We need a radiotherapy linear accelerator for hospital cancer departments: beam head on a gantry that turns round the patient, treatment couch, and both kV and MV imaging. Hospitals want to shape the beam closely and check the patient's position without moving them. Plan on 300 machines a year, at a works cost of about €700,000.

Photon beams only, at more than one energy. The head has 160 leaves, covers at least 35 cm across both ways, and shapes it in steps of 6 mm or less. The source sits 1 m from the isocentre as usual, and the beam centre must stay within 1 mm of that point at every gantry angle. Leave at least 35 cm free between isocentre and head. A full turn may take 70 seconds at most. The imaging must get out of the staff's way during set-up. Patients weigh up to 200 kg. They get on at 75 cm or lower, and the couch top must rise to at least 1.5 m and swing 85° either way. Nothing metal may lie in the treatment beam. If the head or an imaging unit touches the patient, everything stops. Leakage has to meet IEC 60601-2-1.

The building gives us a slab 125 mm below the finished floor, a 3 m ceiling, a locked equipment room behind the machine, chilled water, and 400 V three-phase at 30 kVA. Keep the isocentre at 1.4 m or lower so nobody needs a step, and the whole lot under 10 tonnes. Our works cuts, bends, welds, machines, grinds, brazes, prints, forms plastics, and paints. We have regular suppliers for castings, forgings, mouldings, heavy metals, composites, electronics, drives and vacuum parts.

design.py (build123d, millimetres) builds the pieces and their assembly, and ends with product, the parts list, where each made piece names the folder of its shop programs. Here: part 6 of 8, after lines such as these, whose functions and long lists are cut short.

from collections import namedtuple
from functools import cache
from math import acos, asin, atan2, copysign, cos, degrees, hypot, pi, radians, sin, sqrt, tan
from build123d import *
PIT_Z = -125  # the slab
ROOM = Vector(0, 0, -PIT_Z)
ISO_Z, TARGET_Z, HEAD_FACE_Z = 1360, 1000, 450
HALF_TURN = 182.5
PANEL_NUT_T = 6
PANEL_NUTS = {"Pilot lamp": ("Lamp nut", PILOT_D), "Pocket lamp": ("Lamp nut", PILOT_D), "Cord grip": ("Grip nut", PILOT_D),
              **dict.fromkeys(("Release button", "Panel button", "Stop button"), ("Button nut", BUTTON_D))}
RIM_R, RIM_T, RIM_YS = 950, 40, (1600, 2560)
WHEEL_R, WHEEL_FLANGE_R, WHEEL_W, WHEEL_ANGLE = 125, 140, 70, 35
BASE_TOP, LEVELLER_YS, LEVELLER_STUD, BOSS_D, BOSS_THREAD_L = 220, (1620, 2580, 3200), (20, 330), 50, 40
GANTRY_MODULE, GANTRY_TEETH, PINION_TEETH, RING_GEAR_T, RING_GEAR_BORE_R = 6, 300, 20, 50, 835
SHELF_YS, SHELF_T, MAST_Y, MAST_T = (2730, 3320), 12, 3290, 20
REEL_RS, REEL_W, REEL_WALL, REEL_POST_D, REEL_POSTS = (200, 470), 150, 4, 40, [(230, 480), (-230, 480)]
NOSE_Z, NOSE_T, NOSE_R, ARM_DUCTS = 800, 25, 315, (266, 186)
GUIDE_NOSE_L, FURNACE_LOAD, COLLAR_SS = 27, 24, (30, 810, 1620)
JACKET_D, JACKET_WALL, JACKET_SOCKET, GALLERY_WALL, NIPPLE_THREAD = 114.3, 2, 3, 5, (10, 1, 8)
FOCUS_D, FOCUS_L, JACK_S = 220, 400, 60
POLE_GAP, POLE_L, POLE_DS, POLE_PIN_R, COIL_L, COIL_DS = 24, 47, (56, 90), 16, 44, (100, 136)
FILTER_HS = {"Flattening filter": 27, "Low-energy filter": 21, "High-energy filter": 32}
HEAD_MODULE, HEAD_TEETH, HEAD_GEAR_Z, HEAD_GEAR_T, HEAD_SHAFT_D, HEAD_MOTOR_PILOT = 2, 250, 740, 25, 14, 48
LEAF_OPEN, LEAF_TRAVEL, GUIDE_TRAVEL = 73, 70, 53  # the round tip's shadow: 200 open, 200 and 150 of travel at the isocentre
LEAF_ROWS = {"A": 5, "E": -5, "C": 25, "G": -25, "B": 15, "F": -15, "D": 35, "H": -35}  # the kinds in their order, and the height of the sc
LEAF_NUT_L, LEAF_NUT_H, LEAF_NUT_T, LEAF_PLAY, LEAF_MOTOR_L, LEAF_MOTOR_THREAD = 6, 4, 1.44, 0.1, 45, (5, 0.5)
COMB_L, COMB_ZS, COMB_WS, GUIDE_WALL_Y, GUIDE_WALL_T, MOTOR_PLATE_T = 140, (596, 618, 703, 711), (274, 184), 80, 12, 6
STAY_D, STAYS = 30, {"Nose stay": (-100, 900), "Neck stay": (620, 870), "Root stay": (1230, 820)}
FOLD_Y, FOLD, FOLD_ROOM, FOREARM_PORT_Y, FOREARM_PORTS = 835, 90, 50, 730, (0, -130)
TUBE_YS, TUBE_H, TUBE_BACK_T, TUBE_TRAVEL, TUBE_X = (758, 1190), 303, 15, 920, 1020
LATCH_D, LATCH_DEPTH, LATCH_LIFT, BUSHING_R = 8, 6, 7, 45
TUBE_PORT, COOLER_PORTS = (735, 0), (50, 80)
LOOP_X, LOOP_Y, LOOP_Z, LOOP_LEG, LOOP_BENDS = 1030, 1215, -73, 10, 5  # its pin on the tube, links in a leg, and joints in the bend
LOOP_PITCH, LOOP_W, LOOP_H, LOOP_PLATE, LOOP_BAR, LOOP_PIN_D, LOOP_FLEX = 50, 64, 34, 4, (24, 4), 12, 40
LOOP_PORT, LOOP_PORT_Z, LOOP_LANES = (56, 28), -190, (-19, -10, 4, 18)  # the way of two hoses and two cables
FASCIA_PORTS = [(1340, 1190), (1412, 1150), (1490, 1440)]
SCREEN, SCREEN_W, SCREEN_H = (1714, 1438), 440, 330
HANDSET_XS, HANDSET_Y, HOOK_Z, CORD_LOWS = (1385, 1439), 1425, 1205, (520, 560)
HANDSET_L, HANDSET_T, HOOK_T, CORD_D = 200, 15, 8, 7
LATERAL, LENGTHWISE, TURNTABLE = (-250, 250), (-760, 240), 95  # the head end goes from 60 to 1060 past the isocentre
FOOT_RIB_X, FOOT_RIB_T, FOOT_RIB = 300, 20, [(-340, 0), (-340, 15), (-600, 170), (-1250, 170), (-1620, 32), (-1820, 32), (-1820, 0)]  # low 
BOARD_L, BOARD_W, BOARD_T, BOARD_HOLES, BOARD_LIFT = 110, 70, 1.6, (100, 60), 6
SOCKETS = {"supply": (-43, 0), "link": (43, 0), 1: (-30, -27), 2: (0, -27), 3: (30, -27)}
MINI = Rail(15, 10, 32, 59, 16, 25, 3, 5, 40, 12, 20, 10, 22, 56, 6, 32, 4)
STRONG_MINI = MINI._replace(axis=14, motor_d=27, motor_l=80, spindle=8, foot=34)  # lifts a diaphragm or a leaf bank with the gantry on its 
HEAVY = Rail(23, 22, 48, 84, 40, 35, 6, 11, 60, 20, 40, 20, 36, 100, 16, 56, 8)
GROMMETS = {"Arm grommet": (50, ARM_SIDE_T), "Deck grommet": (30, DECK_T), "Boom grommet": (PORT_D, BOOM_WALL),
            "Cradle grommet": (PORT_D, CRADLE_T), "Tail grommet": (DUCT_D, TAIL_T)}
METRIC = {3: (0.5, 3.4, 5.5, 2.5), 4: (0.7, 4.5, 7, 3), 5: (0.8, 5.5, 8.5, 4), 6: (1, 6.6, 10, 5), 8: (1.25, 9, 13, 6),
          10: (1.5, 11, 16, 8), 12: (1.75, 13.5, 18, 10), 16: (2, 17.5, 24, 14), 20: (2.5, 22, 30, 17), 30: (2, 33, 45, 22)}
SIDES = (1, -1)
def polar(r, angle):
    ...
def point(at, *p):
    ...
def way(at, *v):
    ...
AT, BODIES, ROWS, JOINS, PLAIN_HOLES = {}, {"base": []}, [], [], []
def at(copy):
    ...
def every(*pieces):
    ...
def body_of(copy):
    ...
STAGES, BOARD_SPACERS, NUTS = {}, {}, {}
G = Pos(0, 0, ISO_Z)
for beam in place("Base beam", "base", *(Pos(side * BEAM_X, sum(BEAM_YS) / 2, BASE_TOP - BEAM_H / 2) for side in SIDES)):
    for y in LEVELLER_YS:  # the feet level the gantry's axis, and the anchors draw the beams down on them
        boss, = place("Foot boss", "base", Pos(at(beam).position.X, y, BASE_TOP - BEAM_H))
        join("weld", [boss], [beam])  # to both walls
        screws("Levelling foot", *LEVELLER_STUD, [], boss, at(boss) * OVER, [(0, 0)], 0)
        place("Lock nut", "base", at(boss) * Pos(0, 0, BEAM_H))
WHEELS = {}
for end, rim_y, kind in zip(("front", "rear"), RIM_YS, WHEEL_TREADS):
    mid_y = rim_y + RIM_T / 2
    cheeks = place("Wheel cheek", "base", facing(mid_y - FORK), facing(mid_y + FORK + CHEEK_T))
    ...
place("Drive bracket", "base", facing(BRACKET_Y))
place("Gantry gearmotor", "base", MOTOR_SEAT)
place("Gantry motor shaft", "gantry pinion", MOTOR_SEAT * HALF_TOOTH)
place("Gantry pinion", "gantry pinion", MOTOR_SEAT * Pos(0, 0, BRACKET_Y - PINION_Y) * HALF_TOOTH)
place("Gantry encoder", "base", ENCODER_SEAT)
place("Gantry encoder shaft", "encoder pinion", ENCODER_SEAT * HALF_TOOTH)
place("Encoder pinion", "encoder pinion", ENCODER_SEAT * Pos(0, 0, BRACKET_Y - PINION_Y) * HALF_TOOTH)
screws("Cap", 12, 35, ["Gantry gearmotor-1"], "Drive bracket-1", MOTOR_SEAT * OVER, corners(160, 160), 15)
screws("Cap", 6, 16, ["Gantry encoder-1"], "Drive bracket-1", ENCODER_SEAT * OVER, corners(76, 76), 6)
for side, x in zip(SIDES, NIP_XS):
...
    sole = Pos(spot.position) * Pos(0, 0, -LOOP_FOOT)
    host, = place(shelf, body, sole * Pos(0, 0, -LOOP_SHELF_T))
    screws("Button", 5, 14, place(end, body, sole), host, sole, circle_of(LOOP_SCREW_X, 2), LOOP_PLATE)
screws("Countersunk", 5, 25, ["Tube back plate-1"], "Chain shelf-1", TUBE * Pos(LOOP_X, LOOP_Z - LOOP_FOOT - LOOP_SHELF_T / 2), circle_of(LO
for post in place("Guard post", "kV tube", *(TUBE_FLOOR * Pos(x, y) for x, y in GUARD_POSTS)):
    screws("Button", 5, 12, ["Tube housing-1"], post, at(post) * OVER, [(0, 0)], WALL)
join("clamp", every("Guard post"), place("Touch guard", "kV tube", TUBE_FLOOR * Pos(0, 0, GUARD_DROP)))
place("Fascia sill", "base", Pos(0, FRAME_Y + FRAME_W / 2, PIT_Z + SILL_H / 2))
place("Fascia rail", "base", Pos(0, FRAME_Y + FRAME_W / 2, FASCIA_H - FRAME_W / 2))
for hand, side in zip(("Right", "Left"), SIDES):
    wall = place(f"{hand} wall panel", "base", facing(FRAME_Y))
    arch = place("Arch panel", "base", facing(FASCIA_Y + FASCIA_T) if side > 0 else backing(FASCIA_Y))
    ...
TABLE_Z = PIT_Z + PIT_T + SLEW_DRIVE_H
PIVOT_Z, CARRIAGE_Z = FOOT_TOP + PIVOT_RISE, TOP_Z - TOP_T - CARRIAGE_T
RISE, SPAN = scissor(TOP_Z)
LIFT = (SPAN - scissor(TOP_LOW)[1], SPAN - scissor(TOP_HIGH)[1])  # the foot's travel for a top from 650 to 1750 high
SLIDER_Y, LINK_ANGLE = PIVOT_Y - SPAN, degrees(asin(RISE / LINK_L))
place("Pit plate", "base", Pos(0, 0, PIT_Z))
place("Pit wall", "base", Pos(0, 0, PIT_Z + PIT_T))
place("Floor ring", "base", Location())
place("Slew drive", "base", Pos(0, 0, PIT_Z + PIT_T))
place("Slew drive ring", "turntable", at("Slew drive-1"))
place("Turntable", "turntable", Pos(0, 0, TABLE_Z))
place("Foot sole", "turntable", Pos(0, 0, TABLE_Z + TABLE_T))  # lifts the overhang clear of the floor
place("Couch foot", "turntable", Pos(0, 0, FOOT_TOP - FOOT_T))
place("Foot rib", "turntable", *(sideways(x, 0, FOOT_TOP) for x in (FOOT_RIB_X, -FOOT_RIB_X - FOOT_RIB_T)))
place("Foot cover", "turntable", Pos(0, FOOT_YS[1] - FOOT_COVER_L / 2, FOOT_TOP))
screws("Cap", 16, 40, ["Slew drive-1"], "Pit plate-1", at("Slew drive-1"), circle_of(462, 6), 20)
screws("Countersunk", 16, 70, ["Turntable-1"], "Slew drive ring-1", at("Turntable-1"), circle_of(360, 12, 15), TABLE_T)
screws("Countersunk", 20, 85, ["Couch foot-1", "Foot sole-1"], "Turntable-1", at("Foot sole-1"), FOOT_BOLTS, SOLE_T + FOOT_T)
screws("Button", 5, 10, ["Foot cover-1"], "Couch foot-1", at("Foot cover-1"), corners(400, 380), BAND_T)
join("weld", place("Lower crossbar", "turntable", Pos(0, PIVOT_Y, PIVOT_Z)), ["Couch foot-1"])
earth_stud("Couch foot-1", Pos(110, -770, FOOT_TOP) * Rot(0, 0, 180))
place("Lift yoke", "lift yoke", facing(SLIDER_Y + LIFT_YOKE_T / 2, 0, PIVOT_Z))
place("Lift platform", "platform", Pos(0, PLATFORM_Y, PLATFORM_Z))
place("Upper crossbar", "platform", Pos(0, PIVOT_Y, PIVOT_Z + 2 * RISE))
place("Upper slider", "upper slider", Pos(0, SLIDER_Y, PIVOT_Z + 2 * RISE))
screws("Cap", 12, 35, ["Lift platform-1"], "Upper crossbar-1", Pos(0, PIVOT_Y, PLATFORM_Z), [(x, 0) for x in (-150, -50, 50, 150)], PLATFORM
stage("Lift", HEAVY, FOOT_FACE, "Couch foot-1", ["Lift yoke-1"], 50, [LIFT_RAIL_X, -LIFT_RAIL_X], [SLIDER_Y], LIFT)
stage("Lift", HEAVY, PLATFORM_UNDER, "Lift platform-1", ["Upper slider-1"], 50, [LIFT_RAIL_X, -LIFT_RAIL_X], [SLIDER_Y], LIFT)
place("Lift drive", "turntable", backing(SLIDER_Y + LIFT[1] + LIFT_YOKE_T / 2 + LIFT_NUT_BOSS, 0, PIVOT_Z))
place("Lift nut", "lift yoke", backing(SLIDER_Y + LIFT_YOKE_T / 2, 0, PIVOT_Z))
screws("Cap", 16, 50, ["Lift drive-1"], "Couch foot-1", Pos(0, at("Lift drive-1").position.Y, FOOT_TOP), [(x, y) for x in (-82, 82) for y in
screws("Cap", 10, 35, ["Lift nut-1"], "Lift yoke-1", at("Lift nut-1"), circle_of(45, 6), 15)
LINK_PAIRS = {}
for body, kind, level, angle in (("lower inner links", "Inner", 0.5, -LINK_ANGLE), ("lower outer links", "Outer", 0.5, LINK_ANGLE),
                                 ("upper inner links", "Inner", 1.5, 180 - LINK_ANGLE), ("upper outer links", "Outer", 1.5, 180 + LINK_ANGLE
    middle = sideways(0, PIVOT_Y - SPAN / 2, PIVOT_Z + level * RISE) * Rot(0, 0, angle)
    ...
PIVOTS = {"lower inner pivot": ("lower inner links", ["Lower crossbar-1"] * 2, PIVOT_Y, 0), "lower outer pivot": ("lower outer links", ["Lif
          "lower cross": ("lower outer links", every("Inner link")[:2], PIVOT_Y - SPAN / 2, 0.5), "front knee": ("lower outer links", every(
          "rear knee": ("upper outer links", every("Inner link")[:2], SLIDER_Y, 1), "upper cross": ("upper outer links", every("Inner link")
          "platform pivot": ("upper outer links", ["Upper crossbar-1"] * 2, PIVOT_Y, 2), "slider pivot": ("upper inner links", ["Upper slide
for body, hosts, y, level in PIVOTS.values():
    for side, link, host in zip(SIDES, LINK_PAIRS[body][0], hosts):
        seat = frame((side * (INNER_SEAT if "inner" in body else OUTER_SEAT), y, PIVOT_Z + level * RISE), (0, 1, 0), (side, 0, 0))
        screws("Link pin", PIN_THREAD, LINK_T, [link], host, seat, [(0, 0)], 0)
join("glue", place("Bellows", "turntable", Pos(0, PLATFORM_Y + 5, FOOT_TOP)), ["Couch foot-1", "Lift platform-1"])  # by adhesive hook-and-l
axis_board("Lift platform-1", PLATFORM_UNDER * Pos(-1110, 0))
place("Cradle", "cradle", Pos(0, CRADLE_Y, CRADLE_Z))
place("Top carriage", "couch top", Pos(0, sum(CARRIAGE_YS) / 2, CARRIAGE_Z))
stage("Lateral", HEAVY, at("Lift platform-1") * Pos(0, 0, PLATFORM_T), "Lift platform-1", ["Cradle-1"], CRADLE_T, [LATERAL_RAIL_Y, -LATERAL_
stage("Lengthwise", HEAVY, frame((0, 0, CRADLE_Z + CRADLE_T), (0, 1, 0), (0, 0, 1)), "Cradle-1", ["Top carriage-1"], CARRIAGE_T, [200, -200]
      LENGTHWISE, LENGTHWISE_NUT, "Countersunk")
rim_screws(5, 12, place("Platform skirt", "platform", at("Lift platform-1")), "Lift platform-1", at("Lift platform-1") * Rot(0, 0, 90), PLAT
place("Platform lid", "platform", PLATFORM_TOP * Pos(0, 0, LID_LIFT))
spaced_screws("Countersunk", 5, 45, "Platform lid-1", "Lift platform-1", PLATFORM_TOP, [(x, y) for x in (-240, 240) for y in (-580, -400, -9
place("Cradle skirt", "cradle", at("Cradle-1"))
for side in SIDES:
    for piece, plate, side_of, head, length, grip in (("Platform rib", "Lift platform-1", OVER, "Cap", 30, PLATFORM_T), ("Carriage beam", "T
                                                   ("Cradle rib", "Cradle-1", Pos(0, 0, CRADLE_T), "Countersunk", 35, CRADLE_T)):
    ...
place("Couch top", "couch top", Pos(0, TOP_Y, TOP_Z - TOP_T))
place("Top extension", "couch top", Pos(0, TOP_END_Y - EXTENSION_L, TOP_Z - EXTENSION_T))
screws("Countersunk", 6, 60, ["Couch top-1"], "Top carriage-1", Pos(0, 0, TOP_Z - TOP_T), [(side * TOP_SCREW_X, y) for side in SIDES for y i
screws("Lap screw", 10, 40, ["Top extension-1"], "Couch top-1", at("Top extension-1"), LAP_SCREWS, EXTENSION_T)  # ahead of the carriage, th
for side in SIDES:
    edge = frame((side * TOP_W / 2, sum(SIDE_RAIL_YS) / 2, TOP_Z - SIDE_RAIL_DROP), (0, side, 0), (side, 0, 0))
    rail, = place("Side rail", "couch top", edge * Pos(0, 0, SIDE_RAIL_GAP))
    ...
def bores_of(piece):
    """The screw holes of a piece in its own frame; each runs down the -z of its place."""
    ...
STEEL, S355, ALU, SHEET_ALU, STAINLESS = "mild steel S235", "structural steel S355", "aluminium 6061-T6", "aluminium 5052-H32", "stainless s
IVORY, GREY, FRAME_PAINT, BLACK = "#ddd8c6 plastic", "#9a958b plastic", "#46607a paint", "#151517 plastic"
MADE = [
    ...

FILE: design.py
    (STAINLESS, "stainless steel", ["Guide nose", "Water jacket", "Tapped flange", "Guide flange", "End flange", "Exit flange", "Flight tube", *FILTER_HS, "Touch guard"]),
    (ALU, "aluminium", ["Encoder pinion", "Filter carousel", "Wedge carrier", "Leaf motor plate", "Head post", "Tube back plate", "Lift platform", "Cassette guide",
                        "Handset hook", "Control back", "Platform rib", "Pod arm"]),
    (ALU, "#1c1c20 paint", ["Face plate", "Accessory ring", "Side rail"]),
    (ALU, "#d2ccb9 paint", ["Boom", "Boom cap", "Panel back", "Cradle"]),
    (SHEET_ALU, "#d2ccb9 paint", ["Platform skirt", "Platform lid", "Cradle skirt", "Foot cover"]),
    (SHEET_ALU, "#b3aa9c paint", ["Panel band"]),
    ("ABS V0", IVORY, ["Head cover", "Touch ring", "Arm hood", "Arm tray", "Drum cover", "Service flap", "Panel arm housing", "Pocket frame",
                       "Panel lid", "Tube housing", "Tube plinth", "Pod block", "Handset shell", "Control pod"]),
    ("ABS V0", GREY, [*RING_SEGMENTS, "Bezel", "Cassette front", "Cassette handle"]),
    ("ABS V0", "#b5aca6 plastic", ["Right wall panel", "Left wall panel", "Right monitor pod", "Left monitor pod"]),
    ("ABS V0", "#f1e9e4 plastic", ["Arch panel"]),
    ("acrylic", "#12bdf2 plastic", ["Lit disc"]),
    ("PET", "clear", ["Crosswire window"]),
    ("FR4", "#1c6b3a plastic", ["Axis board", "Lamp board"]),
    (STEEL, "#6d7890 paint", ["Fascia sill"]),
    (S355, "#8794a0 paint", ["Chain arm"]),
    (ALU, "#d2ccb9 paint", ["Forearm"]),
    (ALU, "aluminium", ["Drive knuckle", "Pin knuckle", "Chain shelf"]),
    (STAINLESS, "stainless steel", ["Fold pin"]),
    (STAINLESS, "#ddd8c6 paint", ["Touch hoop"]),
    ("PA12", "#4a4742 plastic", ["Tube grip"]),
]
DARK = "#2a2c30 paint"
# the name that it is sold by: its pieces, each with finish and grams
BOUGHT = {
    "sealed spherical roller bearing 22212, 60 x 110 x 28": [("Wheel bearing outer", "steel", 650), ("Wheel bearing inner", "steel", 500)],
    "servo gearmotor 400 V 750 W 3000 rpm, 200:1, with brake and encoder": [("Gantry gearmotor", DARK, 26000), ("Gantry motor shaft", "steel", 2200)],
    "multi-turn absolute encoder 24 V with geared limit switches": [("Gantry encoder", DARK, 700), ("Gantry encoder shaft", "steel", 100)],
    "DC servo gearmotor 24 V 40 W 3000 rpm, 120:1, with brake and two encoders": [("Collimator gearmotor", DARK, 1700), ("Collimator motor shaft", "steel", 150)],
    "DC servo gearmotor 24 V 10 W, 600:1, with flange output, brake, encoder and absolute angle sensor on the output": [("Carousel motor", DARK, 1100), ("Carousel hub", "steel", 200)],
    "DC servo gearmotor 24 V 40 W 3000 rpm, planetary 1500:1, with flange output on its own bearings, brake and two encoders": [("Fold gearmotor", DARK, 3800), ("Fold flange", "steel", 450)],
    "sealed cross-roller slewing bearing 300 x 450 x 40": [("Slewing ring outer", "steel", 12400), ("Slewing ring inner", "steel", 10600)],
    "rotary cable carrier module 454 x 492, 370 degrees": [("Cable loop trough", BLACK, 550), ("Cable loop tray", BLACK, 550)],
    "rotary energy chain in its drum 940 x 150, 380 degrees, with power, control, earth and water lines": [("Cable reel trough", DARK, 42000), ("Cable reel tray", DARK, 34000)],
    "worm slew drive 650 x 964, 150:1, with DC servo gearmotor 24 V 200 W 20:1 and encoder": [("Slew drive", DARK, 80000), ("Slew drive ring", "steel", 82000)],
    "ball screw actuator 40 x 10 with servo gearmotor 400 V 1.5 kW 30:1, brake with hand release, crank socket and safety nut": [("Lift drive", DARK, 26000), ("Lift nut", "steel", 2300)],
    "leadscrew actuator M1.2 with gearmotor 8 mm 12 V 0.5 W and encoder": [("Leaf motor", "steel", 12), ("Leaf nut", "brass", 0.3)],
    "solenoid index plunger M16 24 V 5 W, spring-extended": [("Tube latch", DARK, 150), ("Latch pin", "steel", 12)],
    "power unit 400 V 30 kVA: inlet, fuses, two-channel stop relay with cross-fault detection, separate 8k2 guard relays with key override, two stop contactors, "
    "servo amplifiers, fused 24 V 100 A supply": [("Power unit", "#c9cbc8 paint", 48000)],
    "cooling unit 400 V 750 W: pump, plate heat exchanger, chilled-water couplings": [("Water unit", "stainless steel", 42000)],
    "line-type pulse modulator 400 V 18 kVA with thyratron": [("Modulator", "#c9cbc8 paint", 110000)],
    "oil-filled pulse transformer 48 kV": [("Pulse transformer", "#4f6b55 paint", 70000)],
    "card rack 24 V for dosimetry, beam steering, frequency control, image capture and interlocks, with 400 V 5 kW magnet supplies": [("Control rack", "aluminium", 28000)],
    "capacitor-assisted X-ray generator 400 V 16 A, 150 kV, pulses of 40 kW, 2 kW mean": [("kV generator", "#c9cbc8 paint", 40000)],
    "80-channel DC servo controller 24 V 60 W with encoder inputs": [("Leaf controller", "aluminium", 900)],
    "tunable magnetron 2856 MHz 5 MW with electromagnet, tuner motor and CPR284 flange": [("Magnetron", "#b03024 paint", 45000)],
    "ferrite isolator WR284 with CPR284 faces, water load and valve for insulating gas": [("Isolator", "brass", 14000)],
    "ceramic vacuum window WR284 with brazing socket and CPR284 flange": [("Feed window", "stainless steel", 780)],
    "edge-welded vacuum bellows 16 x 32 x 36, stroke 6": [("Beam bellows", "stainless steel", 35)],
    "tungsten disc 15 x 1, nickel plated for brazing": [("Target disc", "steel", 3.4)],
    # Tungsten alloy, lead and carbon laminate come finished from the works that sinter, cast and cure them.
    **{f"sintered tungsten alloy collimator leaf 155 x 90, 18 g/cm3, ground, type {kind}": [(f"Leaf {kind}", "steel", 410)] for kind in LEAF_ROWS},
    "sintered tungsten alloy collimator jaw 204 x 185 x 77, 18 g/cm3, ground": [("Diaphragm", "steel", 46500)],
    "sintered tungsten alloy primary collimator 96 x 105, 18 g/cm3": [("Primary collimator", "steel", 13000)],
    "cast antimonial lead shield hood with steel bolt sleeves, painted": [("Target hood", "#3b3d42 paint", 60000)],
    "cast antimonial lead shield block with steel bolt sleeves, painted": [("Target saddle", "#3b3d42 paint", 6500)],
    "cast antimonial lead shield plate 340 x 230 x 45 with steel bolt sleeves, painted": [("Target cheek", "#3b3d42 paint", 37500)],
    "radiotherapy couch top 2000 x 530 x 50, 1.2 mm carbon fibre skins on foam, with composite inserts, 200 kg": [("Couch top", BLACK, 11000)],
    "couch top extension 415 x 530 x 20, carbon fibre skins on foam, metal-free": [("Top extension", BLACK, 1900)],
    "glass-filled PEEK countersunk screw M10 x 40": [("Lap screw", BLACK, 6)],
    "all-metal angle valve DN16 with brazing stub and KF16 port": [("Roughing valve", "stainless steel", 450)],
    "hose nipple M10 x 1 with seal and clip, for 8 mm hose": [("Hose nipple", "brass", 14)],
    "solder-end hose elbow 8 mm with clip": [("Hose elbow", "brass", 22)],
    "diode electron gun 50 kV on a vacuum flange": [("Electron gun", "stainless steel", 1800)],
    "ion pump 2 l/s 5 kV, straight port": [("Rear ion pump", "stainless steel", 2500)],
    "ion pump 2 l/s 5 kV, angled port with bellows": [("Front ion pump", "stainless steel", 2500)],
    "water-cooled solenoid coil in a steel case 140 x 220 x 400, 24 V 15 A, with push-in ports for 8 mm hose": [("Focus coil", "#9c4a22 paint", 58000)],
    "potted steering coil 140 x 220 x 109, 24 V 2 A": [("Steering coil", "#9c4a22 paint", 14000)],
    "water-cooled magnet coil 56 x 100 x 44, 600 W, with push-in ports for 8 mm hose": [("Slalom coil", "#9c4a22 paint", 1500)],
    "water-cooled magnet coil 90 x 136 x 44, 700 W, with push-in ports for 8 mm hose": [("Main coil", "#9c4a22 paint", 2200)],
    "dual transmission ion chamber on its slide-in tray": [("Ion chamber", "aluminium", 500)],
    "film mirror 127 x 116 in its mount": [("Field mirror", "chrome", 120)],
    "machine vision camera 24 V with lens": [("Leaf camera", DARK, 90)],
    "LED projector 24 V 10 W, white and ultraviolet": [("Field lamp", DARK, 90)],
    "amorphous silicon X-ray detector 410 x 410, 24 V, with gigabit Ethernet and trigger input": [("Detector", DARK, 16000)],
    "rotating-anode X-ray tube 150 kV in its shield, with oil pump, 2 kW oil-to-water cooler and thermal switch": [("X-ray tube", "#c9cbc8 paint", 32000)],
    "flanged linear bearing unit 60 x 90 x 209 with tapped centre port": [("Ball bushing", "steel", 5200)],
    "shaft collar 60 x 80 x 19": [("Stop collar", "blackened steel", 320)],
    "polyurethane buffer 40 x 21, M8": [("Tube buffer", "#d9a520 plastic", 60)],
    "energy chain 64 x 34, pitch 50, 24 links with reverse bend, and pivoting end brackets": [
        ("Tube cable chain", IVORY, 28), ("Moving chain end", IVORY, 26), ("Fixed chain end", IVORY, 26)],
    "sprung collision switch post M5, 24 V, normally closed": [("Touch post", BLACK, 12)],
    "sprung collision switch post M5, 24 V, with swivelling rod clip 12, normally closed": [("Hoop post", BLACK, 25)],
    "sprung collision switch post 24 V with rod clip 8, normally closed": [("Guard post", BLACK, 35)],
    "sprung collision switch post 24 V with bonding pad, normally closed": [("Panel post", BLACK, 40)],
    "safety edge 15 x 32 x 1260 on its carrier, 24 V, normally closed, for an 8k2 monitored loop": [("Safety edge", IVORY, 650)],
    "red pilot lamp 16 mm 24 V": [("Pocket lamp", "#c0281e plastic", 10)],
    "metal push button 22 mm 24 V": [("Panel button", "stainless steel", 45)],
    "pilot lamp 16 mm 24 V": [("Pilot lamp", "#59e06a plastic", 12)],
    "push button 22 mm 24 V with palm cap": [("Release button", BLACK, 50)],
    "emergency stop button 22 mm, two positively opening contacts": [("Stop button", "#c0281e plastic", 50)],
    "ring nut M16 x 1": [("Lamp nut", BLACK, 1)],

    "ring nut M22 x 1": [("Button nut", BLACK, 2)],
    "cable gland M16 x 1.5 with long thread and cord grip": [("Cord grip", GREY, 6)],
    "lock nut M16 x 1.5": [("Grip nut", GREY, 2)],
    "rivet nut M4, small head": [("Rivet nut", "zinc steel", 1)],
    "earth ring terminal M6, 10 mm2": [("Earth lug", "copper", 6)],
    "silver-plated metal C-ring 32 x 3": [("Flange seal", "steel", 2)],
    "aluminium waveguide contact gasket CPR284 with moulded-in gas seal": [("Feed gasket", "aluminium", 16)],
    "heavy washer DIN 7349 6.4": [("Thick washer", "zinc steel", 5)],
    "large washer ISO 7093 6.4": [("Cover washer", "zinc steel", 3)],
    **{f"EPDM rubber snap-in grommet {d} x {wall}": [(piece, "black rubber", round(0.007 * d * (wall + 6)))] for piece, (d, wall) in GROMMETS.items()},
    "LCD monitor 22 inch 24 V 30 W with VESA 100 wall mount": [("Monitor", "#a9b9f2 plastic", 5500)],
    "CAN keypad 24 V with two thumbwheels": [("Handset keypad", "#6b6862 plastic", 25)],
    "CAN keypad 24 V with six thumb knobs": [("Control keypad", "#39406b plastic", 60)],
    "rectangular fabric bellows 524 x 1134, 420 to 1530 long, with a zip": [("Bellows", "black rubber", 4500)],
    "self-lubricating flanged bronze bush 45 x 50 x 27": [("Link bush", "bronze", 100)],
    "self-lubricating flanged bronze bush 20 x 25 x 17": [("Fold bush", "bronze", 30)],
    "low-head shoulder screw 45 x 27, M30 x 2, 12.9, with locking patch": [("Link pin", "blackened steel", 700)],
    "socket cap bolt M20 x 480, 10.9": [("Weight bolt", "blackened steel", 1280)],
    "nylon spacer 3.2 x 6 x 6": [("Board spacer", "white plastic", 0.2)],
    "nylon spacer 4.3 x 15 x 19": [("Cover spacer", "white plastic", 3)],
    "steel spacer 8.4 x 18 x 8": [("Rail spacer", "steel", 13)],
    "aluminium spacer 5.3 x 12 x 32": [("Lid spacer", "aluminium", 8)],
    "machine levelling foot M20 x 330, pad 100, 45 kN": [("Levelling foot", "zinc steel", 1370)],
}
for name, (unit, *_) in STAGES.items():
    small = unit.size is not HEAVY
    BOUGHT[f"profile rail guide {'MGN15H' if small else 'HGH25CA'} x {unit.rail_l}"] = [
        (f"{name} rail", "steel", round(unit.rail_l * (1.06 if small else 3.2))), (f"{name} block", "steel", 92 if small else 510)]
    if unit.drive:
        motor, grams = {MINI: ("6 x 2 with gearmotor 24 V 30 W 1260 rpm", 260), STRONG_MINI: ("8 x 2 with gearmotor 24 V 60 W 1260 rpm", 430),
                        HEAVY: ("16 x 5 with gearmotor 24 V 40 W 600 rpm", 1300)}[unit.size]
        BOUGHT[f"ball screw actuator {motor}, brake and two encoders, stroke {unit.travel[1] - unit.travel[0]}"] = [
            (f"{name} drive", "steel", round(grams + (unit.travel[1] - unit.travel[0]) * (0.2 if small else 1.4))), (f"{name} nut", "brass", 50 if small else 320)]


def folder(piece):
    return piece.lower().replace(" ", "_").replace("-", "_")


def thread(male, d, start, end, pitch=None):
    return {"male": male, "d": d, "pitch": pitch or METRIC[d][0], "from": [round(v, 3) for v in start], "to": [round(v, 3) for v in end]}


def piece_list():
    pieces = {piece: {"folder": folder(piece), "material": material, "finish": finish} for material, finish, names in MADE for piece in names}
    for sold_as, parts in BOUGHT.items():
        for piece, finish, grams in parts:
            pieces[piece] = {"bought": sold_as, "finish": finish, "grams": grams,
                             "threads": [thread(False, b.tap, b.at.position, point(b.at, 0, 0, -b.tap_depth)) for b in bores_of(piece) if b.tap]}
    standards = {"Cap": "ISO4762", "Button": "ISO7380", "Countersunk": "ISO10642", "Set": "ISO4026"}
    for head, d, length in sorted({row[:3] for row in ROWS}):
        if head == "Countersunk" and d > 12:
            pieces[f"{head} screw M{d}x{length}"] = {"bought": f"countersunk socket screw M{d} x {length}, 10.9", "finish": "blackened steel",
                                                     "grams": round(0.007 * d * d * length), "threads": [thread(True, d, (0, 0, -0.62 * d), (0, 0, -length))]}
        elif head in standards:
            pieces[f"{head} screw M{d}x{length}"] = {"bought": f"{standards[head]} M{d}x{length}"}
        else:
            pieces[head]["threads"].append(thread(True, d, (0, 0, 0), (0, 0, -length)))
    for piece, (nut, d) in PANEL_NUTS.items():
        pitch = 1.5 if piece == "Cord grip" else 1
        pieces[piece]["threads"] = [thread(True, d, (0, 0, 0), (0, 0, -25), pitch)]
        pieces[nut]["threads"] = [thread(False, d, (0, 0, 0), (0, 0, PANEL_NUT_T), pitch)]
    pieces.update({piece: {"bought": piece.replace("Dowel", "ISO2338")} for piece in AT if piece.startswith("Dowel")})
    pieces["Hose nipple"]["threads"] = [thread(True, NIPPLE_THREAD[0], (0, 0, 0), (0, 0, -NIPPLE_THREAD[2]), NIPPLE_THREAD[1])]
    pieces["Small washer"] = {"bought": "ISO7089 M3"}
    pieces["Lock nut"] = {"bought": f"ISO4032 M{LEVELLER_STUD[0]}"}
    pieces["Leaf motor"]["threads"] = [thread(True, LEAF_MOTOR_THREAD[0], (MOTOR_PLATE_T, 0, 0), (0, 0, 0), LEAF_MOTOR_THREAD[1])]
    materials = {"fabric": ["Bellows"], "rubber EPDM": GROMMETS, "tungsten": ["Target disc"], "lead": ["Target hood", "Target saddle", "Target cheek"], "PEEK": ["Lap screw"],
                 "tungsten alloy": ["Primary collimator", "Diaphragm", *(f"Leaf {kind}" for kind in LEAF_ROWS)], "carbon fibre": ["Couch top", "Top extension"]}
    for material, names in materials.items():
        for piece in names:
            pieces[piece]["material"] = material
    return pieces


# ---------------------------------------------------------------- axes and drives

RIGHT, BACK, UP = Vector(1, 0, 0), Vector(0, 1, 0), Vector(0, 0, 1)
JOINTS, DRIVES, STOPS, COUPLES, LOOPS = [], [], [], [], []


def joint(name, kind, on, moves, spot, axis, travel=None, **more):
    JOINTS.append({"name": name, "type": kind, "on": on, "moves": moves, "at": list(ROOM + spot), "axis": list(axis), **({"range": list(travel)} if travel else {}), **more})


def drive(name, by, rated, peak, speed, brake=True):
    DRIVES.append({"joint": name, "by": by, "rated": rated, "peak": peak, "speed": speed, "brake": brake})


def stop(name, value, *between):
    STOPS.append({"joint": name, "at": value, "between": list(between)})


def driven_slide(name, on, moves, unit, rated, speed, sense=1, peak=1000, **more):
    joint(name, "slide", on, moves, at(unit.rails[0][1]).position, way(unit.face, sense, 0, 0), unit.travel, **more)
    drive(name, unit.drive[::sense], rated, peak, speed)  # the bridge's 3.6 A limit sets the peak
    for end in unit.travel:
        stop(name, end, *unit.drive)


# Gantry: 2.4 N m x 200 x 15 x 0.78
joint("gantry", "hinge", "base", "gantry", (0, sum(RIM_YS) / 2, ISO_Z), BACK, (-HALF_TURN, HALF_TURN), lifts_off=True)  # its weight keeps the drum on its four flanged wheels
drive("gantry", every("Gantry gearmotor", "Gantry motor shaft"), 5600, 11000, 6)
for name, gear in (("gantry pinion", "Gantry pinion-1"), ("encoder pinion", "Encoder pinion-1")):
    joint(name, "hinge", "base", name, at(gear).position, BACK)
    COUPLES.append({"follows": name, "drive": "gantry", "ratio": -GANTRY_TEETH / PINION_TEETH, "between": [gear, "Ring gear-1"]})
for name, ((wheel,), *_) in WHEELS.items():
    joint(name, "hinge", "base", name, at(wheel).position, BACK)
    COUPLES.append({"follows": name, "drive": "gantry", "ratio": -RIM_R / WHEEL_R, "friction": True, "between": [wheel, "Front rim-1" if "front" in name else "Rear rim-1"]})
# Collimator: 0.127 N m x 120 x 12.5 x 0.7
joint("collimator", "hinge", "gantry", "collimator", HEAD_GEAR_TOP.position, UP, (-HALF_TURN, HALF_TURN))
joint("collimator pinion", "hinge", "gantry", "collimator pinion", at("Collimator gearmotor-1").position, UP)
drive("collimator", every("Collimator gearmotor", "Collimator motor shaft"), 130, 220, 12)
COUPLES.append({"follows": "collimator pinion", "drive": "collimator", "ratio": -HEAD_TEETH / PINION_TEETH, "between": ["Collimator pinion-1", "Head gear-1"]})
joint("filter carousel", "hinge", "gantry", "carousel", at("Carousel hub-1").position, UP, (-144, 144))
drive("filter carousel", every("Carousel motor", "Carousel hub"), 8, 12, 30)
driven_slide("wedge", "collimator", "wedge", STAGES["Wedge"][0], 500, 42)
# Diaphragms and guides: 0.45 N m x 0.72 on a lead of 2
for n, (bank, leaves) in enumerate(BANKS.items()):
    driven_slide(f"diaphragm {bank}", "collimator", f"diaphragm {bank}", STAGES["Diaphragm"][n], 1000, 42, peak=1200)
    driven_slide(f"leaf guide {bank}", "collimator", f"leaf guide {bank}", STAGES["Guide"][n], 1000, 10.5, peak=1200)
    for name, leaf, motor, nut in leaves:
        joint(name, "slide", f"leaf guide {bank}", name, at(nut).position, way(at(nut), -1, 0, 0), (0, LEAF_TRAVEL))
        drive(name, [motor, nut], 10, 20, 12, False)
        stop(name, 0, motor, nut)
        stop(name, LEAF_TRAVEL, motor, nut)
# Folds: 0.127 N m x 1500 x 0.65. A panel folds only when it is centred, and its boom goes back past 0 only when it is folded.
for n, (unit, fold) in enumerate(FOLDS.items()):
    driven_slide(f"{unit} panel reach", "gantry", f"{unit} boom", STAGES["Reach"][n], 600, 50, -1, after={f"{unit} panel fold": FOLD})
    joint(f"{unit} panel fold", "hinge", f"{unit} boom", f"{unit} forearm", fold.position, way(fold, 0, 0, 1), (0, FOLD))
    drive(f"{unit} panel fold", [every(piece)[n] for piece in ("Fold gearmotor", "Fold flange")], 120, 180, 12)
    driven_slide(f"{unit} panel shift", f"{unit} forearm", f"{unit} panel", STAGES["Shift"][n], 600, 50)
joint("kV tube", "slide", "gantry", "kV tube", at("Ball bushing-1").position, -BACK, (0, TUBE_TRAVEL), holds_by=["Latch pin-1", "Tube bar-1"], after={"tube latch": LATCH_LIFT})
# The chain's links follow the tube; the stiff high-voltage cable in them keeps the arch.
for k, (before, body, spot) in enumerate(zip(["kV tube", *LOOP_BODIES], LOOP_BODIES, LOOP_PINS)):
    bent = 180 / LOOP_BENDS * (LOOP_LEG <= k < LOOP_LEG + LOOP_BENDS)
    joint(body, "hinge", before, body, spot.position, RIGHT, (bent - LOOP_FLEX, bent + LOOP_FLEX) if k else (-80, LOOP_FLEX), limp=True)
LOOPS.append({"between": [LOOP_BODIES[-1], "gantry"], "at": list(ROOM + LOOP_PINS[-1].position), "axis": list(RIGHT)})
joint("tube latch", "slide", "gantry", "latch pin", at("Latch pin-1").position, UP, (0, LATCH_LIFT))
drive("tube latch", every("Tube latch", "Latch pin"), 8, 10, 100, False)
stop("kV tube", 0, "Tube bar-1", "Tube buffer-1")
stop("kV tube", TUBE_TRAVEL, "Stop collar-1", "Ball bushing-1")
for end in (0, LATCH_LIFT):
    stop("tube latch", end, "Latch pin-1", "Tube latch-1")
# Turntable: 0.64 N m x 20 x 150 x 0.35. Lift: 4.8 N m x 30 x 0.8 on a lead of 10.
joint("couch turntable", "hinge", "base", "turntable", (0, 0, TABLE_Z), UP, (-TURNTABLE, TURNTABLE))
drive("couch turntable", every("Slew drive", "Slew drive ring"), 670, 1300, 6)
joint("couch lift", "slide", "turntable", "lift yoke", (0, SLIDER_Y, PIVOT_Z), BACK, LIFT)  # under the head, a patient meets the touch ring first
drive("couch lift", every("Lift drive", "Lift nut"), 72000, 100000, 16)
for end in LIFT:
    stop("couch lift", end, "Lift drive-1", "Lift nut-1")

PIVOT_AT = {name: (0, y, PIVOT_Z + level * RISE) for name, (_, _, y, level) in PIVOTS.items()}
for name, on, moves in (("lower inner pivot", "turntable", "lower inner links"), ("lower outer pivot", "lift yoke", "lower outer links"),
                        ("front knee", "lower outer links", "upper inner links"), ("upper cross", "upper inner links", "upper outer links"),
                        ("platform pivot", "upper outer links", "platform")):
    joint(name, "hinge", on, moves, PIVOT_AT[name], RIGHT)
joint("upper slider", "slide", "platform", "upper slider", PIVOT_AT["slider pivot"], BACK, LIFT)
for name, *between in (("lower cross", "lower inner links", "lower outer links"), ("rear knee", "lower inner links", "upper outer links"),
                       ("slider pivot", "upper inner links", "upper slider")):
    LOOPS.append({"between": between, "at": list(ROOM + PIVOT_AT[name]), "axis": list(RIGHT)})
driven_slide("couch lateral", "platform", "cradle", STAGES["Lateral"][0], 600, 50)
driven_slide("couch lengthwise", "cradle", "couch top", STAGES["Lengthwise"][0], 600, 50)


# ---------------------------------------------------------------- order of assembly

def put(copies, toward=UP, travel=300):
    """One step; a piece's name stands for all its copies."""
    return [{"put": every(copies) if isinstance(copies, str) else list(copies), "from": [round(v, 6) + 0 for v in toward], "travel": travel}]


def seat(copies, travel=100, along=(0, 0, 1)):
    """Copies that come in along an axis of their own: one step for each direction."""
    steps = {}
    for copy in every(copies) if isinstance(copies, str) else copies:
        step, = put([], way(at(copy), *along), travel)
        steps.setdefault(tuple(step["from"]), step)["put"].append(copy)
    return list(steps.values())


def stack(copies, travel=100, along=(0, 0, 1)):
    return [step for copy in copies for step in seat([copy], travel, along)]


def aside(name, toward, travel, *steps):
    return [{"group": name, "steps": sum(steps, [])}, *put(["@" + name], toward, travel)]


RINGED = ("Drive bracket", "Isolator", "Lift yoke")  # their screws stand round something, and go in one by one
BETWEEN_RIBS = max(z for _, z in FOOT_RIB)  # screws come down so far to the couch's foot


def flange_screw(copy):
    """It comes in sideways across the waveguide, over its neighbours' heads."""
    side = copysign(200, (GUIDE.inverse() * at(copy)).position.Y + 1)
    return {"put": [copy], "path": [list(way(at(copy), 0, 0, 28)), list(way(GUIDE, 0, side, 0))]}


def with_screws(steps, waiting):
    """Drives each row of screws as soon as all that it joins is in place."""
    done, there, groups = [], set(), {}
    for step in steps:
        if "group" in step:
            inner, groups["@" + step["group"]] = with_screws(step["steps"], waiting)
            done.append({**step, "steps": inner})
            continue
        done.append(step)
        there.update(*(groups.get(copy, [copy]) for copy in step["put"]))
        ready = [row for row in waiting if there.issuperset([row.into, *row.through])]
        waiting[:] = [row for row in waiting if not there.issuperset([row.into, *row.through])]
        if ready:
            travel = max(row.length + row.sink + BETWEEN_RIBS * any(copy in row.through for copy in ("Foot sole-1", "Foot cover-1")) for row in ready) + 30
            singly = [copy for row in ready if row.into.startswith(RINGED) for copy in row.copies]
            done += seat([copy for row in ready for copy in row.washers], travel)
            done += seat([copy for row in ready if not row.aside for copy in row.copies if copy not in singly], travel)
            done += [flange_screw(copy) if copy in FLANGE_SCREWS else seat([copy], travel)[0] for copy in singly]
            done += [{**seat(row.copies, travel)[0], "aside": row.aside} for row in ready if row.aside]
            there.update(*(row.copies for row in ready))
    return done, there


def stage_steps(unit):
    return [step for copies in (*unit.rails, unit.drive) if copies for step in seat(copies, 60)]


def board_steps(number):
    return seat(BOARD_SPACERS[f"Axis board-{number}"], 20) + seat([f"Axis board-{number}"], 20)


def nth(n, *pieces):
    return [f"{piece}-{n + 1}" for piece in pieces]


def device_steps(copies, travel=40):
    return seat(copies, travel) + seat([NUTS[copy] for copy in copies], travel)


def base_steps():
    steps = sum((aside(f"base beam {n + 1}", UP, 300, put(nth(n, "Base beam")), *(put(every(piece)[3 * n:3 * n + 3], UP, 100) for piece in ("Foot boss", "Lock nut"))) for n in range(2)), [])
    steps += put("Wheel cheek") + put("Drive bracket") + put("Service shelf") + put("Cable mast")
    for name, (wheel, outer, inner, spacers, axle, cup) in WHEELS.items():
        steps += aside(name, UP, 400, put(wheel), put([outer[1], inner[1]], BACK, 60), stack(spacers, 60), put([outer[0], inner[0]], -BACK, 60))
        steps += seat(axle, 160) + seat(cup, 60)
    return steps + drive_steps() + put("Nip guard") + seat(["Earth lug-1"]) + put("Power unit") + put("Water unit")


def drum_steps():
    rearward = way(GUIDE, 0, 0, 1)
    weldment = (put(["Arm side-2"]) + put("Bulkhead", RIGHT) + put(["Arm side-1"], RIGHT) + seat(["Arm plate-1"], 100, (0, 0, -1)) + seat(["Arm plate-2"])
                + put("Nose plate", -UP) + seat(every(*STAYS, "Tray stay", "Tray boss")) + put("Front rim", rearward, 1500) + put("Drum shell", BACK, 1200) + put("Rear rim", rearward, 400) + stack(every("Arm cleat"), 250)
                + seat("Tail plate") + put(every("Boom channel", "Housing post", "Cover post", "Chain arm"), -BACK) + seat(every("Reel post", "Weight peg")))
    sections = [aside(f"guide section {k + 1}", rearward, 100, stack(copies)) for k, copies in enumerate(GUIDE_SECTIONS)]
    jacket = aside("water jacket", -rearward, 2500, put("Water jacket"), stack(every("Guide flange")[::-1], 1700, (0, 0, -1)))
    guide = aside("accelerating guide", rearward, 2600, *sections, put("End flange", -rearward, 2500), jacket, put("Tapped flange", -rearward, 50), put(["Flange seal-1"], -rearward, 30),
                  stack(["Focus coil-2", "Focus coil-1", "Steering coil-1"], 1900, (0, 0, -1)), seat("Hose nipple", 30))
    microwaves = (aside("feed", RIGHT, 100, put("Feed waveguide"), put("Feed window", RIGHT, 50)) + stack(["Flange seal-2", "Electron gun-1", "Feed gasket-1"])
                  + aside("microwave source", rearward, 300, put("Isolator"), seat(["Feed gasket-2"]), put("Magnetron", RIGHT, 100)) + put("Rear ion pump", -RIGHT, 200)
                  + seat("Roughing valve", 12))
    shield = put("Shield pillar") + put(CHAMBER_PINS, UP, 30)
    shield += aside("shield and carousel", UP, 400, put("Target shield"), put("Primary collimator"), put(YOKE_PINS, UP, 30), put(every("Carousel motor", "Carousel hub")),
                    aside("carousel", -UP, 100, put("Filter carousel"), put(every(*FILTER_HS))))
    shield += put("Target saddle")
    target = aside("target", -UP, 50, put("Target"), put("Target disc"), seat("Water tube", 50, (1, 0, 0)), put("Hose elbow", BACK, 30))
    bends = aside("flight tube", UP, 400, put("Flight tube"), put("Beam bellows", rearward, 50), put("Exit flange", rearward, 50), target, put("Front ion pump", way(GUIDE, 0, 1, 0), 50))
    for k, (yoke, *layers) in enumerate(MAGNETS):
        bends += aside(f"magnet half {k + 1}", UP, 300, put([yoke]), *(put(layer, -RIGHT * SIDES[k], 100) for layer in layers))
    chamber = [{"put": ["Ion chamber-1"], "path": [[0, 0, 4], [0, -120, 0], [0, 0, 10], [0, -280, 0]]}]
    balance = seat("Ring gear", 700) + seat("Dowel 12x70") + stack(every("Counterweight"), 450)  # before the head goes on, so that the drum can't tip
    tray = [{"put": ["Arm tray-1"], "path": [[0, 0, -70], [0, -250, 0], [0, 0, -300]]}]  # the collimator is hung through its mouth
    return aside("drum", UP, 1500, weldment, balance, guide, seat(["Earth lug-2", *every("Arm grommet", "Tail grommet")], 30), microwaves, tray, head_steps(),
                 shield, bends, chamber, put("Target cheek"), board_steps(1))


def head_steps():
    deck = put("Head deck") + put("Deck grommet")
    for n, (bank, leaves) in enumerate(BANKS.items()):
        outward = RIGHT * SIDES[n]
        rail_fence, bank_pins = BANK_PINS[bank]
        deck += seat(rail_fence, 20) + stage_steps(STAGES["Guide"][n]) + stage_steps(STAGES["Diaphragm"][n]) + board_steps(n + 2) + put(every("Head post")[2 * n:2 * n + 2], -UP)
        deck += aside(f"leaf bank {bank}", UP, 200, put(nth(n, "Lower comb")), put(every("Guide wall")[2 * n:2 * n + 2]), put(nth(n, "Upper comb")),
                      put(nth(n, "Leaf motor plate"), outward), seat(bank_pins, 40), *(put([leaf for _, leaf, _, _ in leaves[k::2]], -outward, 160) for k in range(2)),
                      put([copy for _, _, *actuator in leaves for copy in actuator], outward, 100))
        deck += put(nth(n, "Leaf controller"))
        deck += aside(f"diaphragm {bank}", -UP, 150, put(nth(n, "Diaphragm")), seat(every("Diaphragm hanger")[2 * n:2 * n + 2], 50, (1, 0, 0)))
    return aside("collimator", -UP, 100, put("Head gear"), put("Head shield", -UP), stage_steps(STAGES["Wedge"][0]), aside("wedge", UP, 50, put("Wedge carrier"), put("Wedge")),
                 put(every("Slewing ring inner", "Slewing ring outer")), put(every("Cable loop tray", "Cable loop trough")), put(every("Field mirror", "Leaf camera", "Field lamp"), -UP, 260),
                 aside("head deck", -UP, 200, deck), put("Face plate", -UP), seat("Crosswire window"), seat("Accessory ring"))


def drive_steps():
    steps = aside("gantry drive", BACK, 120, put(every("Gantry gearmotor", "Gantry motor shaft")), seat("Gantry pinion"))
    steps += put(every("Gantry encoder", "Gantry encoder shaft"), BACK, 80) + seat("Encoder pinion", 40)
    return steps


def fascia_steps():
    steps = [{"group": "fascia frame", "steps": put("Fascia sill") + put("Fascia upright") + put("Fascia rail")},
             {"put": ["@fascia frame"], "path": [[0, -300, 0], [0, 0, 20 - PIT_Z], [0, -1900, 0]]}]
    for n, hand in enumerate(("Right", "Left")):
        steps += put(f"{hand} wall panel", RIGHT * SIDES[n], 1200) + put(nth(n, "Arch panel"), RIGHT * SIDES[n], 2100) + seat(nth(n, "Monitor"))
    steps += seat("Cord grip", 40) + seat("Grip nut", 30)
    for n, hand in enumerate(("Right", "Left")):
        steps += aside(f"{hand} pod", -BACK, 200, put(f"{hand} monitor pod"), put(every("Pod block")[3 * n:3 * n + 3], BACK)) + put(nth(n, "Handset hook"), -BACK)
    for n in range(len(AT["Handset keypad"])):
        steps += aside(f"handset {n + 1}", -BACK, 200, stack(every("Handset shell")[2 * n:2 * n + 2]), seat(nth(n, "Handset keypad")))
    return steps


def imaging_steps():
    steps = []
    for n, (unit, u) in enumerate(UNITS.items()):
        steps += aside(f"{unit} boom", -BACK, 1400, put(nth(n, "Boom")), stage_steps(STAGES["Reach"][n]), board_steps(n + 4))
        steps += aside(f"{unit} housing", -BACK, 950, put(nth(n, "Panel arm housing")), device_steps(nth(n, "Pilot lamp"), 400))
        steps += aside(f"{unit} fold drive", -BACK, 200, stack(nth(n, "Drive knuckle")), seat(nth(n, "Fold gearmotor", "Fold flange"), 60, (0, 0, -1)))
        steps += aside(f"{unit} fold bearing", -BACK, 200, stack(nth(n, "Pin knuckle", "Fold bush"), 30))
        steps += aside(f"{unit} forearm", -BACK, 350, put(nth(n, "Forearm")), seat(every("Boom grommet")[2 * n:2 * n + 2]), stage_steps(STAGES["Shift"][n]))
        steps += seat(FOLD_DOWELS[unit], 40) + stack(nth(n, "Fold pin", "Boom cap"), 60)
        lid = aside(f"{unit} lid", way(u, -1, 0, 0), 120, put(nth(n, "Panel lid")), seat(every("Panel post")[4 * n:4 * n + 4], 40, (0, 0, -1)))
        steps += stack(nth(n, "Panel back", "Detector"), 120)
        steps += aside(f"{unit} touch guard", way(u, -1, 0, 0), 120, put(nth(n, "Panel band")), seat(every("Rivet nut")[4 * n:4 * n + 4], 20),
                       device_steps(every("Panel button")[2 * n:2 * n + 2]), lid)
    return steps


def slide_steps():
    steps = []
    for n in range(2):
        steps += aside(f"tube slide {n + 1}", -BACK, 1300, put(nth(n, "Tube bar")), seat(nth(n, "Ball bushing"), 350), put(nth(n, "Stop collar"), BACK, 50))
    return steps


def tube_steps():
    housing = aside("tube housing", -BACK, 600, put("Tube housing"), device_steps(every("Release button"), 600), seat("Tube grip", 30), seat("Guard post"), seat("Touch guard", 30))
    steps = aside("tube carrier", -BACK, 100, put("Tube back plate"), put("Chain shelf", BACK)) + put(every("Moving chain end", "Fixed chain end"), UP, 100)
    steps += [{"put": [link], "in_place": "opened"} for link in every("Tube cable chain")]  # each is sprung open over its neighbour's pins
    steps += seat("X-ray tube") + seat("Cassette guide", 50, (0, 0, -1))
    for n in range(2):
        steps += aside(f"cassette {n + 1}", -BACK, 220, put(nth(n, "Cassette tray")), seat(every("Aperture plate")[n:], 30, (0, 0, -1)), seat(nth(n, "Cassette front")),
                       put(nth(n, "Cassette handle"), -BACK))
    return steps + housing


def couch_steps():
    def links(body, toward):
        pair, tie, bushes = LINK_PAIRS[body]
        return aside(body, toward, 400, put(pair), put(tie), seat(sum(bushes, []), 40, (0, 0, -1)))

    steps = put("Foot sole", UP, 200) + aside("couch foot", UP, 200, put("Couch foot"), put("Foot rib"), put("Lower crossbar"))
    steps += put(["Foot cover-1", "Earth lug-3"]) + stage_steps(STAGES["Lift"][0]) + aside("lift drive", UP, 200, put(every("Lift drive", "Lift nut")), put("Lift yoke", -BACK, 300))
    steps += links("lower inner links", UP) + links("lower outer links", UP) + links("upper inner links", UP) + links("upper outer links", UP)
    steps += aside("platform", UP, 200, put("Lift platform"), put("Upper crossbar", -UP), stage_steps(STAGES["Lift"][1]), put("Upper slider", -UP), board_steps(6))
    steps += put(["Platform rib-1"], RIGHT) + put(["Platform rib-2"], -RIGHT)  # after the pins, which they cover
    steps += [{"put": ["Bellows-1"], "in_place": "opened"}] + put("Platform skirt") + stage_steps(STAGES["Lateral"][0]) + put("Lid spacer") + put("Platform lid")
    steps += aside("cradle", UP, 200, put("Cradle"), put("Cradle rib"), put("Pod arm", -UP), put("Cradle skirt"), seat("Safety edge"), put("Cradle grommet"), seat("Control back"))
    for n, side in enumerate(SIDES):
        steps += aside(f"control pod {n + 1}", RIGHT * side, 100, put(nth(n, "Control pod")), device_steps(nth(n, "Stop button"), 180), seat(nth(n, "Control keypad")))
    steps += stage_steps(STAGES["Lengthwise"][0]) + aside("carriage", UP, 200, put("Top carriage"), put("Carriage beam", -UP))
    return steps + put("Couch top", UP, 200) + put("Top extension", UP, 200) + seat("Rail spacer") + seat("Side rail")

def assembly_order():
    steps = stack(every("Pit plate", "Pit wall", "Floor ring")) + put(every("Slew drive", "Slew drive ring")) + put("Turntable") + base_steps() + drum_steps()
    steps += aside("collimator drive", UP, 150, put(every("Collimator gearmotor", "Collimator motor shaft")), put("Collimator pinion", -UP, 50))
    steps += stack(every("Control rack", "Modulator", "Pulse transformer", "kV generator"), 100) + put(every("Cable reel trough", "Cable reel tray"), UP, 1100)
    steps += fascia_steps() + [{"put": ["Target hood-1"], "path": [[0, 0, 200], [0, -600, 0]]}]
    steps += put("Arm hood", UP, 700) + slide_steps()
    steps += [{"group": "turning cover", "steps": put("Drum cover") + put(every(*RING_SEGMENTS), BACK) + device_steps(every("Pocket lamp"))},
              {"put": ["@turning cover"], "path": [[0, -700, 0], [0, 0, -50], [0, -1400, 0]]}]
    steps += seat([spacer for lamp in every("Lamp board") for spacer in BOARD_SPACERS[lamp]])
    steps += seat(every("Lamp board", "Cover spacer", "Service flap", "Pocket frame")) + stack(every("Lit disc", "Bezel", "Tube plinth")) + imaging_steps() + tube_steps()
    steps += seat("Head cover", 400, (1, 0, 0)) + aside("touch ring", -UP, 80, put("Touch ring"), put("Touch hoop", BACK, 50))
    return with_screws(steps + couch_steps(), list(ROWS))[0]


# ---------------------------------------------------------------- cables and hoses

CABLES = []
POWER, SIGNAL, PULSE, HOSE, CORD = "#d9731a plastic", "black rubber", "#b03024 plastic", "#2f6fc0 plastic", "#8c877e plastic"
EARTH = "#8fbf26 plastic"
ON_SLAB = PIT_Z + 8


def on(copy, *spots):
    return [(body_of(copy), point(at(copy), *spot)) for spot in spots]


def via(body, *spots, origin=Location()):
    return [(body, point(origin, *spot)) for spot in spots]


def plug(number, socket, rise=40):
    """Out of a socket of an axis board."""
    return on(f"Axis board-{number}", (*SOCKETS[socket], BOARD_T), (*SOCKETS[socket], rise))


def cable(d, finish, *runs):
    """Straight runs, joined by bends of three and a half diameters."""
    spots = sum(runs, [])
    legs = [b - a for (_, a), (_, b) in zip(spots, spots[1:])]
    through = [(*spots[0], legs[0])]
    for k, (body, knee) in enumerate(spots[1:-1]):
        coming, going = legs[k:k + 2]
        room = min(coming.length * (0.48 if k else 0.98), going.length * (0.48 if k < len(legs) - 2 else 0.98))
        cut = min(room, 3.5 * d * tan(radians(coming.get_angle(going)) / 2) + 0.5)
        through += [(body, knee - coming.normalized() * cut, coming), (body, knee + going.normalized() * cut, going)]
    through.append((*spots[-1], legs[-1]))
    CABLES.append({"d": d, "finish": finish, "through": [[body, [round(v, 2) for v in ROOM + spot], [round(v, 4) for v in heading.normalized()]] for body, spot, heading in through]})


def from_power_unit(k, z=ON_SLAB):
    """Out of the back of the power unit, and down under the finished floor."""
    x, y = -555 + 18 * k, 3380 + 14 * k
    return via("base", (x, 3275, 270), (x, y, 270), (x, y, z))


def to_lug(number):
    return on(f"Earth lug-{number}", (80, 0, 4), (24, 0, 4))


def on_coil(copy, x, angle, r=None):
    """A point of a bending coil at that angle in y and z: on its rim, or at r from its axis."""
    y, z = polar(r or COIL_DS[copy.startswith("Main")] / 2, angle)
    return via("gantry", (x, at(copy).position.Y + y, at(copy).position.Z + z))


def through_chain(k):
    """Out through the front rim and the ring cover, along the energy chain, and in through the tube's back plate."""
    lane = LOOP_LANES[k]
    x, port_x, rear_y = LOOP_X + lane, TUBE_PORT[0] + lane, LOOP_PINS[-1].position.Y
    run = via("gantry", (port_x - 200, 1900, 0), (port_x, 1750, 0), (port_x, 1500 + lane / 2, 0), (x, 1500 + lane / 2, LOOP_PORT_Z), (x, rear_y, LOOP_PORT_Z), origin=G)
    for link in every("Tube cable chain")[::-1]:
        run += on(link, (lane, 0, LOOP_PITCH / 2))
    return run + via("kV tube", (x, LOOP_Y, LOOP_PORT_Z), origin=G)


def under_tube(k, z):
    return on("X-ray tube-1", (LOOP_X + LOOP_LANES[k] - TUBE_X, LOOP_PORT_Z, z))


def to_tube_cooler(k):
    x, z = 115 + 20 * k, COOLER_PORTS[k]
    return (via("gantry", (x, 3095, 1760), (x, 2750, 2020), (x, 2480, 2020), (x + 315, 2100, 1670)) + through_chain(k) + under_tube(k, z)
            + on("X-ray tube-1", (-150, LOOP_PORT_Z + 40, z), (-150, 80, z), (-85, 80, z)))


def wire_base():
    for d, finish, y in ((12, POWER, 3035), (8, SIGNAL, 3015)):
        cable(d, finish, via("base", (-317, y, 472), (-317, y, 530), (-120, y, 530), (-120, y, 400), (-65, y, 400)))
    cable(8, SIGNAL, via("base", (-150, 2800, 260), (112, 2800, 260), (112, 2745, 320), (112, 2745, 421), (162, 2745, 421)))
    cable(12, POWER, via("base", (-150, 3200, 280), (150, 3200, 280)))
    duct_x, duct_y = ARM_DUCTS[0] / 2, -ARM_DUCTS[1] / 2
    # size, finish, x at the base's units, and the way on from the reel's turning side
    loom = [(20, POWER, -280, via("gantry", (-150, 3095, 1270), (-300, 3050, 1270), (-300, 2720, 1270), (-380, 2720, 1270))),
            (18, SIGNAL, -235, via("gantry", (-100, 3080, 1195), (-100, 2980, 1195))),
            (18, POWER, -190, via("gantry", (120, 3095, 1470), (400, 3020, 1740), (400, 2900, 1740))),
            (6, EARTH, -165, via("gantry", (-110, 3095, 1490), (-250, 2680, 1780)) + to_lug(2)),
            (12, HOSE, 165, via("gantry", (0, 3060, 1270)) + on("Hose nipple-2", (0, 0, 70), (0, 0, 24))),
            (20, HOSE, 200, via("gantry", (150, 3095, 1390)) + on("Magnetron-1", (200, -80, 290), (200, -80, 150))),
            (20, HOSE, 260, via("gantry", (150, 3095, 1320)) + on("Isolator-1", (100, 0, 340), (100, 0, 230))),
            (12, POWER, -310, via("gantry", (-160, 3080, 1160), (-160, 2980, 1160))),
            (8, HOSE, 222, via("gantry", (duct_x, 3095, 1550)) + via("gantry", (duct_x, duct_y, TAIL_S + 200), (duct_x, duct_y, COLLAR_SS[2] + FOCUS_L / 2 + 130), origin=GUIDE)
             + on("Focus coil-2", (78, -54, FOCUS_L / 2 + 40), (78, -54, FOCUS_L / 2))),
            (8, HOSE, 238, via("gantry", (-80, 3095, 1570)) + via("gantry", (12 - duct_x, duct_y, TAIL_S + 130), (12 - duct_x, duct_y, 15), origin=GUIDE)
             + on_coil("Slalom coil-3", -58, 35, 90) + on_coil("Slalom coil-3", -58, 35)),
            *((8, HOSE, 285 + 15 * k, to_tube_cooler(k)) for k in range(2))]
    for d, finish, x, end in loom:  # each ends on either side of the reel, whose chain rolls up the gantry's turn
        cable(d, finish, via("base", (x, 3275, 310), (x, 3390, 310), (x, 3390, ISO_Z - 330), (x, MAST_Y, ISO_Z - 330)))
        cable(d, finish, via("gantry", (end[0][1].X, MAST_Y - REEL_W, end[0][1].Z)), end)
    cable(6, EARTH, via("base", (-150, 3240, 260), (-115, 3240, 260)), to_lug(1))
    for n, side in enumerate(SIDES):
        for k, (x, z) in enumerate(FASCIA_PORTS):
            start = from_power_unit(3 * n + k)
            behind = via("base", (side * (780 + 12 * k), start[-1][1].Y, ON_SLAB), (side * x, 1570, ON_SLAB), (side * x, 1570, z))
            if k < len(HANDSET_XS):
                x0, low = HANDSET_XS[k], CORD_LOWS[k]
                front = [(x, 1444, z), (x - 12, 1444, low), (x0 + 18, HANDSET_Y, low), (x0, HANDSET_Y, HOOK_Z - 280), (x0, HANDSET_Y, HOOK_Z - HANDSET_L + 2)]
            else:
                front = [(x, 1430, z), (SCREEN[0] - 170, 1430, z)]
            cable(CORD_D, CORD, start, behind, via("base", *((side * a, b, c) for a, b, c in front)))


def up_the_arm(x, y, s):
    """From the control rack through a duct of the arm, to s before the guide's exit."""
    knee = point(GUIDE, x, y, TAIL_S + 120)
    return via("gantry", (x, knee.Y, 1233), knee) + via("gantry", (x, y, s), origin=GUIDE)
